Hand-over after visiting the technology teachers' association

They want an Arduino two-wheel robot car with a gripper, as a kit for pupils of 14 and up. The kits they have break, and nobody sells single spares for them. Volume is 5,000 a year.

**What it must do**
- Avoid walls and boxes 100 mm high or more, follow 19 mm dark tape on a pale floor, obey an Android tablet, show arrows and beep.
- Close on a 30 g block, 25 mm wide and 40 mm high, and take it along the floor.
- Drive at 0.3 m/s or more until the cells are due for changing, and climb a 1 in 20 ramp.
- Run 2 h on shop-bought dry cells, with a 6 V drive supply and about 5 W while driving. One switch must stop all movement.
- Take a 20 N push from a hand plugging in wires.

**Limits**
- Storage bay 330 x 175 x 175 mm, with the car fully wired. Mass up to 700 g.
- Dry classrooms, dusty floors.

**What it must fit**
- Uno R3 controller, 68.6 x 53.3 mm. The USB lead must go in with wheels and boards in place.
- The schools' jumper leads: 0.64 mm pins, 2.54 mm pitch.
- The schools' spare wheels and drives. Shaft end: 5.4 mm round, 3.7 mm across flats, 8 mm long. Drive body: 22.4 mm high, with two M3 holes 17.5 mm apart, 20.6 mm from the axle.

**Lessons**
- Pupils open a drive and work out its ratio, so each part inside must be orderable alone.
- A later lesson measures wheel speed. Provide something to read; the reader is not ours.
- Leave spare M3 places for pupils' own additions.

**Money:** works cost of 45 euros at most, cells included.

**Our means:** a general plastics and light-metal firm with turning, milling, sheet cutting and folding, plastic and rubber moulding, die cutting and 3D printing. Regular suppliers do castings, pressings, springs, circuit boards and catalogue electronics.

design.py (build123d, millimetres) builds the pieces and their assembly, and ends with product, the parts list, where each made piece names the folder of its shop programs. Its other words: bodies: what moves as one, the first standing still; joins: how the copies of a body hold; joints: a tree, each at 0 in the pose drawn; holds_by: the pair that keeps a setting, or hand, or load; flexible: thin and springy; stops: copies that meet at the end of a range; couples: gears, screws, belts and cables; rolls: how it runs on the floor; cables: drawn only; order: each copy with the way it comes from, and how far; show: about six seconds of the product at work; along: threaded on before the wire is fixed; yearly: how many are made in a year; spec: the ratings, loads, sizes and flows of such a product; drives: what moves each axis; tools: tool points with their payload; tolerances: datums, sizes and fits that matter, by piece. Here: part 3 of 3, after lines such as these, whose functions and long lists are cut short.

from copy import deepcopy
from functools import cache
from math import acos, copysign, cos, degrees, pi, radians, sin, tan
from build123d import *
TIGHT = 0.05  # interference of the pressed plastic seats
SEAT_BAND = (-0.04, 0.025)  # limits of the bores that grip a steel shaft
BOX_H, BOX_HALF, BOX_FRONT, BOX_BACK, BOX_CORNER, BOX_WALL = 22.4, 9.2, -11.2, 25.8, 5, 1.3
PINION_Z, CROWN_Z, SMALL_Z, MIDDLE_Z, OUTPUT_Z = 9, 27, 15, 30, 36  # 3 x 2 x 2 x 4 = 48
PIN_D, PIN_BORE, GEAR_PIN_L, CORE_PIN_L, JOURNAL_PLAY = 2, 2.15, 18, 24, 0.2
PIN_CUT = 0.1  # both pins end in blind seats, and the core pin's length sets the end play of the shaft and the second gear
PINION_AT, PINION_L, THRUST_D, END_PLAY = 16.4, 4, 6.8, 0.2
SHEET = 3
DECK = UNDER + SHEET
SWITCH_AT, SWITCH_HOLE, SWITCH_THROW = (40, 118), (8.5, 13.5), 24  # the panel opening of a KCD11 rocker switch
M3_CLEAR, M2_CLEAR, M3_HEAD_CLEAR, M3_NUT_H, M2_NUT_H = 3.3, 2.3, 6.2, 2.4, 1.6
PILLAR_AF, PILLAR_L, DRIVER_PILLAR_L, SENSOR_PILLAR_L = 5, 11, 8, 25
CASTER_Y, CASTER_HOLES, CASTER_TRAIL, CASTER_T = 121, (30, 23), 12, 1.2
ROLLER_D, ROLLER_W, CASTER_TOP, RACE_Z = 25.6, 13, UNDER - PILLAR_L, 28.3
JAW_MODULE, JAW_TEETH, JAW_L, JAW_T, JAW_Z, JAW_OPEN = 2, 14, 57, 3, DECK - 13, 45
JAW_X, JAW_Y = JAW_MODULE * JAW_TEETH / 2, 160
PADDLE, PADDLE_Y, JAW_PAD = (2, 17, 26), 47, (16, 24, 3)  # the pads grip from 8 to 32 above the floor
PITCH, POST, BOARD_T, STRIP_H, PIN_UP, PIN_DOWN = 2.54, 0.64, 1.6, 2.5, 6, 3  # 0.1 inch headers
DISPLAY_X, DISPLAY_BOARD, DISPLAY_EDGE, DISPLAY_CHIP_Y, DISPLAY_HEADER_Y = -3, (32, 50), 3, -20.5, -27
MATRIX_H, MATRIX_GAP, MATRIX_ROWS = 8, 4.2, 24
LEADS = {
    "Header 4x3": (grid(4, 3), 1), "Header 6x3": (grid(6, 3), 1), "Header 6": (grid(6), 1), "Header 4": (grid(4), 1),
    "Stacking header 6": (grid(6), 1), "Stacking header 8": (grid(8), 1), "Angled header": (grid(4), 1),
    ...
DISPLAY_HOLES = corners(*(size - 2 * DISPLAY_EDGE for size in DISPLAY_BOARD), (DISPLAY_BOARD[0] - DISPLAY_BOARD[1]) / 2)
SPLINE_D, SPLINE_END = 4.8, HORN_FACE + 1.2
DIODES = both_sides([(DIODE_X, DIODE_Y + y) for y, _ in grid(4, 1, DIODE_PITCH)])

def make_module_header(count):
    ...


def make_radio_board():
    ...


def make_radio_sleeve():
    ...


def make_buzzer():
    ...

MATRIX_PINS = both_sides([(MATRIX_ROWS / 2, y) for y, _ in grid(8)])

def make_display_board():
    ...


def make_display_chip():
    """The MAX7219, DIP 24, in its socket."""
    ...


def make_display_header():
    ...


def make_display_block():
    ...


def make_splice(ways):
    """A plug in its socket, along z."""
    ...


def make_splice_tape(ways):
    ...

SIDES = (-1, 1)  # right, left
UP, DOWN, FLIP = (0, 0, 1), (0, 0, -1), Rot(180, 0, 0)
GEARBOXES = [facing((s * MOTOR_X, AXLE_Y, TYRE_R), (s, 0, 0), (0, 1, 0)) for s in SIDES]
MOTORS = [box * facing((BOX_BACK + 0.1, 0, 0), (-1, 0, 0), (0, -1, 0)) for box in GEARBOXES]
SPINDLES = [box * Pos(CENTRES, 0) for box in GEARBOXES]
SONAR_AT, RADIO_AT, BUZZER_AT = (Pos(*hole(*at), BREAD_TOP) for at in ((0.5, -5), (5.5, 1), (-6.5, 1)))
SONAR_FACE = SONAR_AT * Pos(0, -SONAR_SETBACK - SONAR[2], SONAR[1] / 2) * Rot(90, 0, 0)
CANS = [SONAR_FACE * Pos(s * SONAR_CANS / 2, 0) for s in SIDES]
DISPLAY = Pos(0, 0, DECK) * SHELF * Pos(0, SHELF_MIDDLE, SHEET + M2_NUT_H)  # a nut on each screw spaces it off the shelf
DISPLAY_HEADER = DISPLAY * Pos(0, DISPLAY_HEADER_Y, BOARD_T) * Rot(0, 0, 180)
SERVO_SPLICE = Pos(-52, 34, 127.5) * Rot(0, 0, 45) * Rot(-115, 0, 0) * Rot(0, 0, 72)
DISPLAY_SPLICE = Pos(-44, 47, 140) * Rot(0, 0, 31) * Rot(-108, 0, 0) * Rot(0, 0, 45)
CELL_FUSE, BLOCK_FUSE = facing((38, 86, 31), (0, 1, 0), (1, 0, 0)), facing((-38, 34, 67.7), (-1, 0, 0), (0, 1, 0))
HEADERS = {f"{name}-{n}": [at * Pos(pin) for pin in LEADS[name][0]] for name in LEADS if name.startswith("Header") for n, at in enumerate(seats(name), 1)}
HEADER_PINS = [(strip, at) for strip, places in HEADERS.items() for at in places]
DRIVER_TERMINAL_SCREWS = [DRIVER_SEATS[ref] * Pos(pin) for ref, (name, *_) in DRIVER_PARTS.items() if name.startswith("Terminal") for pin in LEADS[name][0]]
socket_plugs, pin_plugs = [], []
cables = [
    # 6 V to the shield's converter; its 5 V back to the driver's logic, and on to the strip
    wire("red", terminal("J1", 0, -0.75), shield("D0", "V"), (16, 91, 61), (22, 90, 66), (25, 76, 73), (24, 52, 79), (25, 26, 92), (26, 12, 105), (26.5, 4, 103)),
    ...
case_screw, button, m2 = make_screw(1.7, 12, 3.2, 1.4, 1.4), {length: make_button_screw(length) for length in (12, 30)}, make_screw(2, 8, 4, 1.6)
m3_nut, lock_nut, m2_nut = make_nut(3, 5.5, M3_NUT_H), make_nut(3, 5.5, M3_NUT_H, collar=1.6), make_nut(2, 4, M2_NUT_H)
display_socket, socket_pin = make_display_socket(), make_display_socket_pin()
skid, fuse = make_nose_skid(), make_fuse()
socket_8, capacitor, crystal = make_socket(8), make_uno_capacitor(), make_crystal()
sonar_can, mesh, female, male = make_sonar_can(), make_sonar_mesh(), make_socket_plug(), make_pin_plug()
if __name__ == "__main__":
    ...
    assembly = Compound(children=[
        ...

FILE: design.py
        SONAR_AT * make_module_header(4),  # Range sensor header-1
        *[at * sonar_can for at in CANS],  # Range sensor can
        *[at * mesh for at in CANS],  # Range sensor mesh
        SONAR_FACE * Pos(0, 7.4) * crystal,  # Range sensor crystal-1
        RADIO_AT * make_radio_board(),  # Radio board-1
        RADIO_AT * make_module_header(6),  # Radio header-1
        RADIO_AT * make_radio_sleeve(),  # Radio sleeve-1
        BUZZER_AT * make_buzzer(),  # Buzzer-1
        DISPLAY * make_display_board(),  # Display board-1
        *[DISPLAY * Pos(s * MATRIX_ROWS / 2, 0) * display_socket for s in SIDES],  # Display socket
        *[DISPLAY * Pos(at) * socket_pin for at in MATRIX_PINS],  # Display socket pin
        DISPLAY * Pos(0, DISPLAY_CHIP_Y, BOARD_T) * make_display_chip(),  # Display chip-1
        DISPLAY * make_display_block(),  # Display block-1
        DISPLAY_HEADER * make_display_header(),  # Display header-1
        *[DISPLAY * Pos(x, y, BOARD_T) * m2 for x, y in DISPLAY_HOLES],  # Display screw
        *[DISPLAY * Pos(x, y, z) * FLIP * m2_nut for z in (0, -M2_NUT_H - SHEET) for x, y in DISPLAY_HOLES],  # Display nut
        *[at * female for at, _ in socket_plugs],  # Socket plug
        *[at * male for at in pin_plugs],  # Pin plug
        SERVO_SPLICE * make_splice(3),  # Servo lead plug-1
        SERVO_SPLICE * make_splice_tape(3),  # Servo lead tape-1
        DISPLAY_SPLICE * make_splice(1),  # Display lead plug-1
        DISPLAY_SPLICE * make_splice_tape(1),  # Display lead tape-1
        CELL_FUSE * fuse,  # Cell fuse-1
        BLOCK_FUSE * fuse,  # Block fuse-1
    ])


# ---------------------------------------------------------------- the product

def made(name, material, finish):
    return {name: {"folder": name.lower().replace(" ", "_"), "material": material, "finish": finish}}


def unit(sold_as, *parts):
    """A bought unit, part by part: name, finish, material, grams."""
    return {name: {"bought": sold_as, "finish": finish, "material": material, "grams": grams} for name, finish, material, grams in parts}


def copies(name, *numbers):
    """Copies 1 to n of a piece, or first to last."""
    first, last = numbers if len(numbers) == 2 else (1, *numbers)
    return [f"{name}-{n}" for n in range(first, last + 1)]


def put(names, way, travel=30):
    return {"put": [names] if isinstance(names, str) else names, "from": list(way), "travel": travel}


MASKED = "#b8916a plastic"  # clear acrylic under its brown masking paper
YELLOW, NATURAL, BLACK, NAVY, TAPE = "#f5cc0a plastic", "#f0eee6 plastic", "#18181a plastic", "#12375c plastic", "#6e4636 plastic"
BLUE = "#1e7fe0 plastic"
ACETAL, MG90S = "acetal (POM)", "micro servo MG90S, 5 V, 0.18 N m, with potentiometer"
UNO_PARTS = ["Uno power jack-1", "Uno USB socket-1", *copies("Uno socket 8", 2), "Uno socket 6-1", "Uno socket 10-1", *copies("Uno capacitor", 2),
             "Uno processor-1", "Uno regulator-1", "Uno crystal-1"]
SONAR_PARTS = ["Range sensor board-1", "Range sensor header-1", *copies("Range sensor can", 2), *copies("Range sensor mesh", 2), "Range sensor crystal-1"]
STACKING = [*copies("Stacking header 6", 2), *copies("Stacking header 8", 2)]
ON_SHIELD = ["Box header 14-1", "Box header 6-1", "Radio socket-1", "Power jumper-1", "Reset button-1", "Shield converter-1", "Shield choke-1"]
PINNED = {strip: [strip, *[f"Header pin-{n}" for n, (name, _) in enumerate(HEADER_PINS, 1) if name == strip]] for strip in HEADERS}
L298N = "dual H-bridge motor driver module L298N with heat sink, 4.8 to 35 V, 2 A a channel"
DRIVER_MODULE = ["Driver board-1", "Driver heat sink-1", "Driver chip-1", "Driver chip tab-1", "Driver chip screw-1", *copies("Driver capacitor", 2), "Driver regulator-1",
                 *copies("Driver diode", len(DIODES)), *copies("Driver motor terminal", 2), "Driver supply terminal-1",
                 *copies("Driver terminal screw", len(DRIVER_TERMINAL_SCREWS)), "Driver header-1"]
SOCKET_PINS = copies("Display socket pin", len(MATRIX_PINS))
DISPLAY_MODULE = ["Display board-1", *copies("Display socket", 2), *SOCKET_PINS, "Display chip-1", "Display header-1"]
SHELF_UP = Plane(DISPLAY).z_dir
PLUG_STEPS = [(host, put(f"Socket plug-{n}", Plane(at).z_dir, 20)) for n, (at, host) in enumerate(socket_plugs, 1)]
NAMES = ("right", "left")


def gear_motor(n, s):
    out, back = (s, 0, 0), (0, 1, 0)
    motor = {"group": f"motor {n}", "steps": [{"put": [f"Motor can-{n}", f"Motor end cap-{n}", f"Motor rotor-{n}"]}, put(f"Motor pinion-{n}", (0, -1, 0), 10)]}
    return [motor, {"group": f"gear motor {n}", "steps": [
        {"put": [f"Gearbox case-{n}"]},
        *[put(f"{name}-{n}", out) for name in ("Gear pin", "Inner shaft", "Core pin", "Crown gear", "Second gear")],
        put(f"@motor {n}", out),
        *[put(f"{name}-{n}", out) for name in ("Third gear", "Output gear", "Gearbox cover")],
        put(copies("Gearbox screw", 2 * n - 1, 2 * n), out), put(f"Motor strap-{n}", back),
        put(f"Motor bracket-{2 * n}", out), put(copies("Motor screw", 2 * n - 1, 2 * n), out, 40)]}]


def mount(n, s):
    """The inner bracket hangs in its slot. The gear motor slides into it on its screws, and hangs there while the nuts go on."""
    inward = lambda name, travel: {"put": [name], "path": [[-s * travel, 0, 0], [0, 0, -30]]}
    return [put(f"Motor bracket-{2 * n - 1}", UP, 40), put(f"@gear motor {n}", (s, 0, 0), 40),
            inward(f"Motor nut-{2 * n}", 6), inward(f"Motor nut-{2 * n - 1}", 6), inward(f"Encoder disc-{n}", 4)]


order = [
    {"put": ["Chassis plate-1"]},
    *[step for n, s in enumerate(SIDES, 1) for step in gear_motor(n, s) + mount(n, s)],
    *[{"group": f"line sensor {n}", "steps": [{"put": [f"Line sensor board-{n}"]}, put([f"Reflex sensor-{n}", f"Angled header-{n}"], DOWN),
                                              put(f"Sensor pillar-{n}", UP), put(f"Board screw-{n}", DOWN)]} for n in (1, 2)],
    put("@line sensor 1", DOWN), put("Deck screw-1", UP), put("@line sensor 2", DOWN), put("Deck screw-2", UP),
    *[step for n in (1, 2) for step in (put(f"Nose skid-{n}", DOWN), put(f"Deck screw-{n + 3}", UP))],
    put(["Power switch-1", "Power switch rocker-1"], UP),
    *[step for n in range(1, 5) for step in (put(f"Driver screw-{n}", DOWN), put(f"Driver pillar-{n}", UP))],
    {"group": "holder", "steps": [{"put": ["Cell holder-1", *copies("Holder spring", 4), *copies("Holder contact", 4)]},
                                  put(copies("Holder screw", 2), DOWN), put(copies("Holder nut", 2), UP)]},
    put("@holder", DOWN), put(copies("Holder nut", 3, 4), UP),
    put(DRIVER_MODULE, UP), put(copies("Board screw", 3, 6), UP),
    {"group": "caster", "steps": [{"put": ["Caster flange-1", "Caster fork-1", "Caster roller-1"]}, put(copies("Pillar", 4), UP), put(copies("Caster screw", 4), DOWN)]},
    put("@caster", DOWN), put(copies("Tail screw", 4), UP),
    {"group": "driven jaw", "steps": [{"put": ["Servo jaw-1"]}, put("Jaw pad-1", (-1, 0, 0)), put("Servo horn-1", UP), put(copies("Horn screw", 2), DOWN), put(copies("Horn nut", 2), UP)]},
    {"group": "idle jaw", "steps": [{"put": ["Idler jaw-1"]}, put("Jaw pad-2", (1, 0, 0))]},
    {"group": "display", "steps": [{"put": DISPLAY_MODULE}, put(copies("Display screw", 4), SHELF_UP), put(copies("Display nut", 4), -SHELF_UP),
                                   *[step for host, step in PLUG_STEPS if host == "Display header-1"]]},
    {"group": "gripper", "steps": [
        {"put": ["Gripper plate-1"]}, put(["Servo case-1", "Servo shaft-1"], UP, 40), put(copies("Servo screw", 2), UP), put(copies("Servo nut", 2), DOWN),
        put("@driven jaw", DOWN), put("Spline screw-1", DOWN), put("Jaw post-1", DOWN), put("Deck screw-3", UP),
        put("@idle jaw", DOWN), put("Jaw washer-1", DOWN), put("Jaw screw-1", DOWN), put("@display", SHELF_UP),
        *[{"put": [f"Display nut-{n}"], "path": [list(-3 * SHELF_UP), [copysign(30, x), 0, 0]]} for n, (x, _) in enumerate(DISPLAY_HOLES, 5)],
        put("Display block-1", SHELF_UP)]},
    {"put": ["@gripper"], "path": [[0, 0, SHEET], [0, 70, 0]]}, put(copies("Gripper screw", 2), UP), put(copies("Gripper nut", 2), DOWN),

    *[{"group": f"wheel {n}", "steps": [{"put": [f"Rim-{n}"]}, put(f"Tyre-{n}", (s, 0, 0))]} for n, s in enumerate(SIDES, 1)],
    *[put(f"@wheel {n}", (s, 0, 0)) for n, s in enumerate(SIDES, 1)],
    put("Foam block-1", UP), put("Uno tape-1", UP), put(["Uno board-1", *UNO_PARTS], UP),
    {"group": "shield", "steps": [{"put": ["Shield board-1"]}, *[put(parts, UP) for parts in (*PINNED.values(), ON_SHIELD, ["Terminal 2-1", *copies("Terminal screw", 2)])], put(STACKING, DOWN)]},
    put("@shield", UP),
    put(["Breadboard-1", "Breadboard tape-1"], (0, -1, 0), 45), put(SONAR_PARTS, UP), put(["Radio board-1", "Radio header-1", "Radio sleeve-1"], UP, 45), put("Buzzer-1", UP),
    *[step for host, step in PLUG_STEPS if host != "Display header-1"],
    *[put(plug, UP) for plug in copies("Pin plug", len(pin_plugs))],
    put(["Servo lead plug-1", "Servo lead tape-1"], UP), put(["Display lead plug-1", "Display lead tape-1"], UP), put("Cell fuse-1", DOWN),
    put(copies("AA cell", 4), DOWN),
    {"group": "block battery", "steps": [{"put": ["Block battery-1"]}, put("Battery clip-1", (-1, 0, 0), 10)]},
    put("Battery pad-1", UP, 50), put("@block battery", UP, 50), put("Block fuse-1", UP), put(["Barrel plug-1", "Barrel plug sleeve-1"], (-0.5, -0.8, 0.3)),
]

bodies, joints, couples, drives = {"frame": ["Chassis plate-1"]}, [], [], []
for n, (name, s) in enumerate(zip(NAMES, SIDES), 1):
    # body, its copies, a point on its axis, the axis, and its turns for one of the body before
    train = [("wheel", ["Output gear", "Core pin", "Inner shaft", "Encoder disc", "Rim", "Tyre"], GEARBOXES, (1, 0, 0), None),
             ("third gear", ["Third gear"], SPINDLES, (1, 0, 0), -OUTPUT_Z / PINION_Z),
             ("second gear", ["Second gear"], GEARBOXES, (1, 0, 0), -MIDDLE_Z / SMALL_Z),
             ("crown gear", ["Crown gear"], SPINDLES, (1, 0, 0), -MIDDLE_Z / SMALL_Z),
             ("rotor", ["Motor pinion", "Motor rotor"], MOTORS, (0, 1, 0), s * CROWN_Z / PINION_Z)]
    for k, (body, members, places, axis, ratio) in enumerate(train):
        bodies[f"{name} {body}"] = [f"{member}-{n}" for member in members]
        joints.append({"name": f"{name} {body}", "type": "hinge", "on": "frame", "moves": f"{name} {body}", "at": list(places[n - 1].position), "axis": axis})
        if ratio:
            couples.append({"follows": f"{name} {body}", "drive": f"{name} {train[k - 1][0]}", "ratio": ratio, "between": [f"{members[0]}-{n}", f"{train[k - 1][1][0]}-{n}"]})
    # Lasting torque at 0.35 A. The cells and the L298N leave 0.62 A with both wheels stalled, and 4 V (160 rpm) running free.
    drives.append({"joint": f"{name} wheel", "by": [f"Motor can-{n}", f"Motor rotor-{n}"], "rated": 0.015, "peak": 0.04, "speed": 960})

product = {
    "name": "Arduino two-wheel obstacle avoiding robot car with gripper",
    "yearly": 5000,
    "pieces": {
        **made("Chassis plate", "acrylic", MASKED), **made("Motor bracket", "acrylic", MASKED), **made("Gripper plate", "acrylic", MASKED),
        **made("Servo jaw", "ABS", BLACK), **made("Idler jaw", "ABS", BLACK), **made("Jaw pad", "foam", "#3a3a3e plastic"),
        **made("Gearbox case", "ABS", YELLOW), **made("Gearbox cover", "ABS", YELLOW), **made("Rim", "ABS", YELLOW), **made("Encoder disc", "ABS", BLACK),
        **made("Motor pinion", ACETAL, NATURAL), **made("Crown gear", ACETAL, NATURAL), **made("Second gear", ACETAL, NATURAL),
        **made("Third gear", ACETAL, NATURAL), **made("Output gear", ACETAL, NATURAL), **made("Inner shaft", ACETAL, NATURAL),
        **made("Tyre", "rubber NR", "black rubber"),
        "Motor strap": {"folder": "motor_strap", "material": "PET", "finish": "clear", "flexible": True},
        **made("Nose skid", ACETAL, NATURAL), **made("Jaw post", "brass C360", "brass"), **made("Foam block", "foam", "#e6e6f0 plastic"),
        **made("Shield board", "FR4", NAVY), **made("Line sensor board", "FR4", NAVY),
        "Motor screw": {"bought": "ISO7380 M3x30"}, "Motor nut": {"bought": "ISO10511 M3"}, "Gearbox screw": {"bought": "TAPPING 1.7x12"},
        **{name: {"bought": f"steel dowel pin {PIN_D} m6 x {length}, length +-{PIN_CUT}", "finish": "steel", "material": "steel", "grams": grams}
           for name, length, grams in (("Gear pin", GEAR_PIN_L, 0.44), ("Core pin", CORE_PIN_L, 0.59))},
        **{name: {"bought": "ISO7045 M3x6"} for name in ("Caster screw", "Jaw screw", "Board screw", "Driver screw")},
        **{name: {"bought": "ISO7045 M3x8"} for name in ("Tail screw", "Deck screw")},
        "Gripper screw": {"bought": "ISO7045 M3x10"}, "Holder screw": {"bought": "ISO7380 M3x12"}, **{name: {"bought": "ISO4032 M3"} for name in ("Gripper nut", "Holder nut")},
        **{name: {"bought": f"hexagon spacer M3 x {length}, tapped through", "finish": "brass", "material": "brass", "grams": grams,
                  "threads": [{"male": False, "d": 3, "pitch": 0.5, "from": [0, 0, 0], "to": [0, 0, length]}]}
           for name, length, grams in (("Pillar", PILLAR_L, 1.4), ("Driver pillar", DRIVER_PILLAR_L, 1), ("Sensor pillar", SENSOR_PILLAR_L, 3.1))},
        **{name: {"bought": "ISO7045 M2x8"} for name in ("Servo screw", "Horn screw", "Display screw")},
        **{name: {"bought": "ISO4032 M2"} for name in ("Servo nut", "Horn nut", "Display nut")},
        **unit("wide washer ISO 7093, 3.2 x 9 x 0.8", ("Jaw washer", "zinc steel", "steel", 0.35)),
        **unit("brushed DC motor size 130, 6 V, 12000 rpm, 1.2 A and 2.2 mN m at stall",
               ("Motor can", "zinc steel", "steel", 10), ("Motor end cap", NATURAL, "PA6", 1.5), ("Motor rotor", "steel", "steel", 6)),
        **unit("swivel castor 25 mm, plate 38 x 31", ("Caster flange", "zinc steel", "steel", 14), ("Caster fork", "zinc steel", "steel", 13), ("Caster roller", NATURAL, "PP", 6)),
        **unit("battery holder 4 x AA with leads", ("Cell holder", BLACK, "PP", 13), ("Holder spring", "nickel", "spring steel", 0.3), ("Holder contact", "nickel", "brass", 0.1)),
        "AA cell": {"bought": "CELL AA", "grams": 23},
        **unit("rocker switch KCD11, on-off, 3 A, snap-in", ("Power switch", BLACK, "PA6", 1.4), ("Power switch rocker", BLACK, "PA6", 0.3)),
        **unit("alkaline battery 6LR61, 9 V 0.55 Ah", ("Block battery", "#2a2a2e paint", "steel", 46)),
        **unit("hook-and-loop pad 38 x 12, self-adhesive", ("Battery pad", BLACK, "PA6", 0.4)),
        **unit("double-sided foam tape, 50 wide, 1 thick", ("Uno tape", TAPE, "PE", 0.4)),
        **unit("9 V battery snap clip with leads", ("Battery clip", BLACK, "PVC", 2)),
        **unit("DC barrel plug 5.5 x 2.1", ("Barrel plug", BLACK, "PVC", 2.5), ("Barrel plug sleeve", "nickel", "brass", 1.2)),
        **unit(MG90S, ("Servo case", "#24202c plastic", "ABS", 12.5)),
        "Servo shaft": {"bought": MG90S, "finish": "brass", "material": "brass", "grams": 0.9,
                        "threads": [{"male": False, "d": 2, "pitch": 0.4, "from": [0, 0, SPLINE_END], "to": [0, 0, SPLINE_END + 6]}]},
        **unit("servo horn with two arms, 20-tooth spline", ("Servo horn", BLACK, "PA6", 0.4)), "Spline screw": {"bought": "ISO7045 M2x5"},
        **unit("Arduino Uno R3 controller, 7 to 12 V", ("Uno board", NAVY, "FR4", 11), ("Uno power jack", BLACK, "PBT", 1.6), ("Uno USB socket", "nickel", "steel", 3.6),
               ("Uno socket 8", BLACK, "PBT", 0.8), ("Uno socket 6", BLACK, "PBT", 0.6), ("Uno socket 10", BLACK, "PBT", 1), ("Uno capacitor", "aluminium", "aluminium", 0.3),
               ("Uno processor", BLACK, "epoxy", 3.8), ("Uno regulator", BLACK, "epoxy", 0.2), ("Uno crystal", "nickel", "steel", 0.5)),
        **{name: {"bought": f"pin header 2.54 mm, {len(LEADS[name][0])} pins ({name.lower()})", "finish": BLACK, "material": "PBT", "grams": round(0.08 * len(LEADS[name][0]), 1)}
           for name in LEADS if " header" in name},
        **unit("pin header 2.54 mm, snapped to length", *[(name, BLACK, "PBT", round(0.02 * len(LEADS[name][0]), 2)) for name in LEADS if name.startswith("Header")],
               ("Header pin", "nickel", "brass", 0.04)),
        **unit("socket strip 2.54 mm, 6 ways", ("Radio socket", BLACK, "PBT", 0.6)),
        **unit("pin header 2.54 mm, 2 pins, with jumper cap", ("Power jumper", YELLOW, "PBT", 0.3)),
        **unit("tactile push button 6 x 6", ("Reset button", "#2c2c2e plastic", "PA6", 0.3)),
        **unit("step-down converter 5 V, 2 A, with its choke", ("Shield converter", BLACK, "epoxy", 0.1), ("Shield choke", "#3a3a3e plastic", "epoxy", 0.4)),
        **unit("self-resetting fuse, holds 2.5 A, 16 V, sleeved", ("Cell fuse", BLACK, "epoxy", 1)),
        **unit("self-resetting fuse, holds 0.5 A, 30 V, sleeved", ("Block fuse", BLACK, "epoxy", 1)),
        **unit("screw terminal block KF301, 5 mm pitch, 16 A", ("Terminal 2", BLUE, "PA6", 1), ("Terminal screw", "nickel", "steel", 0.25)),
        **unit(L298N, ("Driver board", "#b01c24 plastic", "FR4", 5.8), ("Driver heat sink", "#1c1c20 paint", "aluminium", 10), ("Driver chip", BLACK, "epoxy", 1.2),
               ("Driver chip tab", "nickel", "copper", 4), ("Driver chip screw", "zinc steel", "steel", 0.6), ("Driver capacitor", "aluminium", "aluminium", 0.7),
               ("Driver regulator", BLACK, "epoxy", 0.3), ("Driver diode", BLACK, "epoxy", 0.06), ("Driver motor terminal", BLUE, "PA6", 1),
               ("Driver supply terminal", BLUE, "PA6", 1.5), ("Driver terminal screw", "nickel", "steel", 0.25), ("Driver header", BLACK, "PBT", 0.5)),
        **unit("reflective optical sensor TCRT5000", ("Reflex sensor", BLACK, "PC", 0.4)),
        **unit("solderless breadboard, 170 points, self-adhesive", ("Breadboard", "#c8203c plastic", "ABS", 13), ("Breadboard tape", "white plastic", "PE", 0.3)),
        **unit("ultrasonic range sensor HC-SR04, 5 V 15 mA", ("Range sensor board", "#0f5273 plastic", "FR4", 3.2), ("Range sensor header", BLACK, "PBT", 0.3),
               ("Range sensor can", "aluminium", "aluminium", 2.1), ("Range sensor mesh", BLACK, "PA6", 0.2), ("Range sensor crystal", "nickel", "steel", 0.5)),
        **unit("Bluetooth module HC-05, 5 V 40 mA", ("Radio board", "#174a6e plastic", "FR4", 2.8), ("Radio header", BLACK, "PBT", 0.5), ("Radio sleeve", "#1f5478 plastic", "PVC", 0.3)),
        **unit("buzzer 12 mm, 5 V 25 mA", ("Buzzer", BLACK, "PBT", 1.6)),
        **unit("LED matrix driver module with MAX7219 and sockets, 5 V 0.15 A", ("Display board", "#1d6b5a plastic", "FR4", 5), ("Display socket", BLACK, "PBT", 0.2),
               ("Display socket pin", "nickel", "brass", 0.04), ("Display chip", BLACK, "epoxy", 2.5), ("Display header", BLACK, "PBT", 0.4)),
        **unit("LED matrix block 8 x 8, 32 mm, 1088AS", ("Display block", "white plastic", "epoxy", 7.5)),
        **unit("jumper wire's socket plug 2.54 mm", ("Socket plug", BLACK, "PA6", 0.15)),
        **unit("jumper wire's pin plug 2.54 mm", ("Pin plug", BLACK, "PA6", 0.15)),
        **unit("in-line plug and socket, 3 ways, taped", ("Servo lead plug", BLACK, "PA6", 0.9), ("Servo lead tape", TAPE, "PP", 0.1)),
        **unit("in-line plug and socket, 1 way, taped", ("Display lead plug", BLACK, "PA6", 0.3), ("Display lead tape", TAPE, "PP", 0.1)),
    },
    "bodies": {**bodies, "caster fork": ["Caster fork-1"], "caster roller": ["Caster roller-1"],
               "servo jaw": ["Servo shaft-1", "Servo horn-1", "Spline screw-1", "Servo jaw-1", "Jaw pad-1", *copies("Horn screw", 2), *copies("Horn nut", 2)],
               "idler jaw": ["Idler jaw-1", "Jaw pad-2"], "rocker": ["Power switch rocker-1"]},
    "joins": [
        *[[f"{a}-{n}", f"{b}-{n}", how] for n in (1, 2) for a, b, how in (
            ("Gear pin", "Gearbox case", "press"), ("Motor pinion", "Motor rotor", "press"), ("Core pin", "Output gear", "press"), ("Core pin", "Inner shaft", "press"),
            ("Encoder disc", "Inner shaft", "press"), ("Rim", "Output gear", "press"),
            ("Tyre", "Rim", "snap"),  # the rubber beads are stretched over the rim's lips
            ("Motor strap", "Gearbox case", "snap"), ("Motor strap", "Gearbox cover", "snap"),
            ("Reflex sensor", "Line sensor board", "solder"), ("Angled header", "Line sensor board", "solder"))],
        *[[part, "Shield board-1", "solder"] for part in (*ON_SHIELD, *STACKING, "Terminal 2-1", *[pin for parts in PINNED.values() for pin in parts[1:]])],
        *[[part, "Driver board-1", "solder"] for part in ("Driver header-1", *copies("Driver motor terminal", 2), "Driver supply terminal-1")],
        # Plugs, pins and the battery's studs sit in sprung contacts and pull out by hand
        ["Battery clip-1", "Block battery-1", "press"], *[["Display block-1", pin, "press"] for pin in SOCKET_PINS],
        *[[pins, socket, "press"] for pins, socket in zip(STACKING, ("Uno socket 8-1", "Uno socket 6-1", "Uno socket 8-2", "Uno socket 10-1"))],
        *[[part, "Breadboard-1", "press"] for part in ("Range sensor header-1", "Radio header-1", "Buzzer-1", *copies("Pin plug", len(pin_plugs)))],
        *[[f"Socket plug-{n}", host, "press"] for n, (_, host) in enumerate(socket_plugs, 1)],
        *[[name, "Cell holder-1", "snap"] for name in copies("AA cell", 4)],
        ["Foam block-1", "Chassis plate-1", "glue"], ["Uno tape-1", "Foam block-1", "glue"], ["Uno board-1", "Uno tape-1", "glue"],
        ["Power switch-1", "Chassis plate-1", "snap"], ["Jaw pad-1", "Servo jaw-1", "glue"], ["Jaw pad-2", "Idler jaw-1", "glue"], ["Breadboard tape-1", "Chassis plate-1", "glue"],
        ["Battery pad-1", "Chassis plate-1", "glue"],
        ["Block battery-1", "Battery pad-1", "glue"],  # only the loop half is stuck to the battery, which peels off the hooks by hand
        ["Servo horn-1", "Servo shaft-1", "press"],
        *[[part, "Display board-1", "solder"] for part in ("Display header-1", "Display chip-1", *SOCKET_PINS)],
        *[[pin, f"Display socket-{k % 2 + 1}", "press"] for k, pin in enumerate(SOCKET_PINS)],
    ],
    "joints": [
        *joints,
        {"name": "caster swivel", "type": "hinge", "on": "frame", "moves": "caster fork", "at": [0, CASTER_Y, RACE_Z], "axis": UP},
        {"name": "caster roller", "type": "hinge", "on": "caster fork", "moves": "caster roller", "at": [0, CASTER_Y + CASTER_TRAIL, ROLLER_D / 2], "axis": [1, 0, 0]},
        {"name": "gripper", "type": "hinge", "on": "frame", "moves": "servo jaw", "at": [JAW_X, JAW_Y, JAW_Z], "axis": DOWN, "range": [0, JAW_OPEN]},
        {"name": "idler jaw", "type": "hinge", "on": "frame", "moves": "idler jaw", "at": [-JAW_X, JAW_Y, JAW_Z], "axis": DOWN, "range": [-JAW_OPEN, 0]},
        {"name": "power switch", "type": "hinge", "on": "frame", "moves": "rocker", "at": [*SWITCH_AT, DECK], "axis": [1, 0, 0], "range": [0, SWITCH_THROW],
         "holds_by": ["Power switch rocker-1", "Power switch-1"]},
    ],
    "stops": [{"joint": "gripper", "at": JAW_OPEN, "between": ["Servo jaw-1", "Pillar-4"]}],
    "couples": [*couples, {"follows": "idler jaw", "drive": "gripper", "ratio": -1, "between": ["Idler jaw-1", "Servo jaw-1"]}],
    "drives": [*drives, {"joint": "gripper", "by": ["Servo case-1", "Servo shaft-1"], "rated": 0.06, "peak": 0.18, "speed": 600}],
    # The gripper doesn't lift: it drags or carries what it closes on.
    "tools": [{"on": "Jaw pad-1", "at": [1, JAW_Y + PADDLE_Y, JAW_Z - PADDLE[2] / 2], "payload_kg": 0.03}],
    "rolls": {"along": [0, -1, 0], "wheels": [["right wheel", "Tyre-1"], ["left wheel", "Tyre-2"], ["caster roller", "Caster roller-1"]]},
    "tolerances": {name: {"features": [{"at": [0, 0, z], "d": PIN_D - TIGHT, "size": SEAT_BAND}]}
                   for name, z in (("Motor pinion", PINION_L / 2), ("Output gear", BOX_HALF), ("Inner shaft", BOX_HALF))},
    "cables": cables,
    "order": order,
    "show": [{"move": {"power switch": SWITCH_THROW}, "seconds": 0.3}, {"move": {"roll": 90}, "seconds": 1.2}, {"move": {"gripper": JAW_OPEN - 5}, "seconds": 0.6},
             {"move": {"roll": 50, "caster swivel": 180}, "seconds": 0.7}, {"move": {"roll": -90}, "seconds": 1.4},
             {"move": {"gripper": 0}, "seconds": 0.7}, {"move": {"roll": -50, "caster swivel": 0}, "seconds": 0.7}, {"move": {"roll": 0}, "seconds": 0.7}],
    "spec": {"grams": 630, "volts": 6, "watts": 5, "run_hours": 2},
}
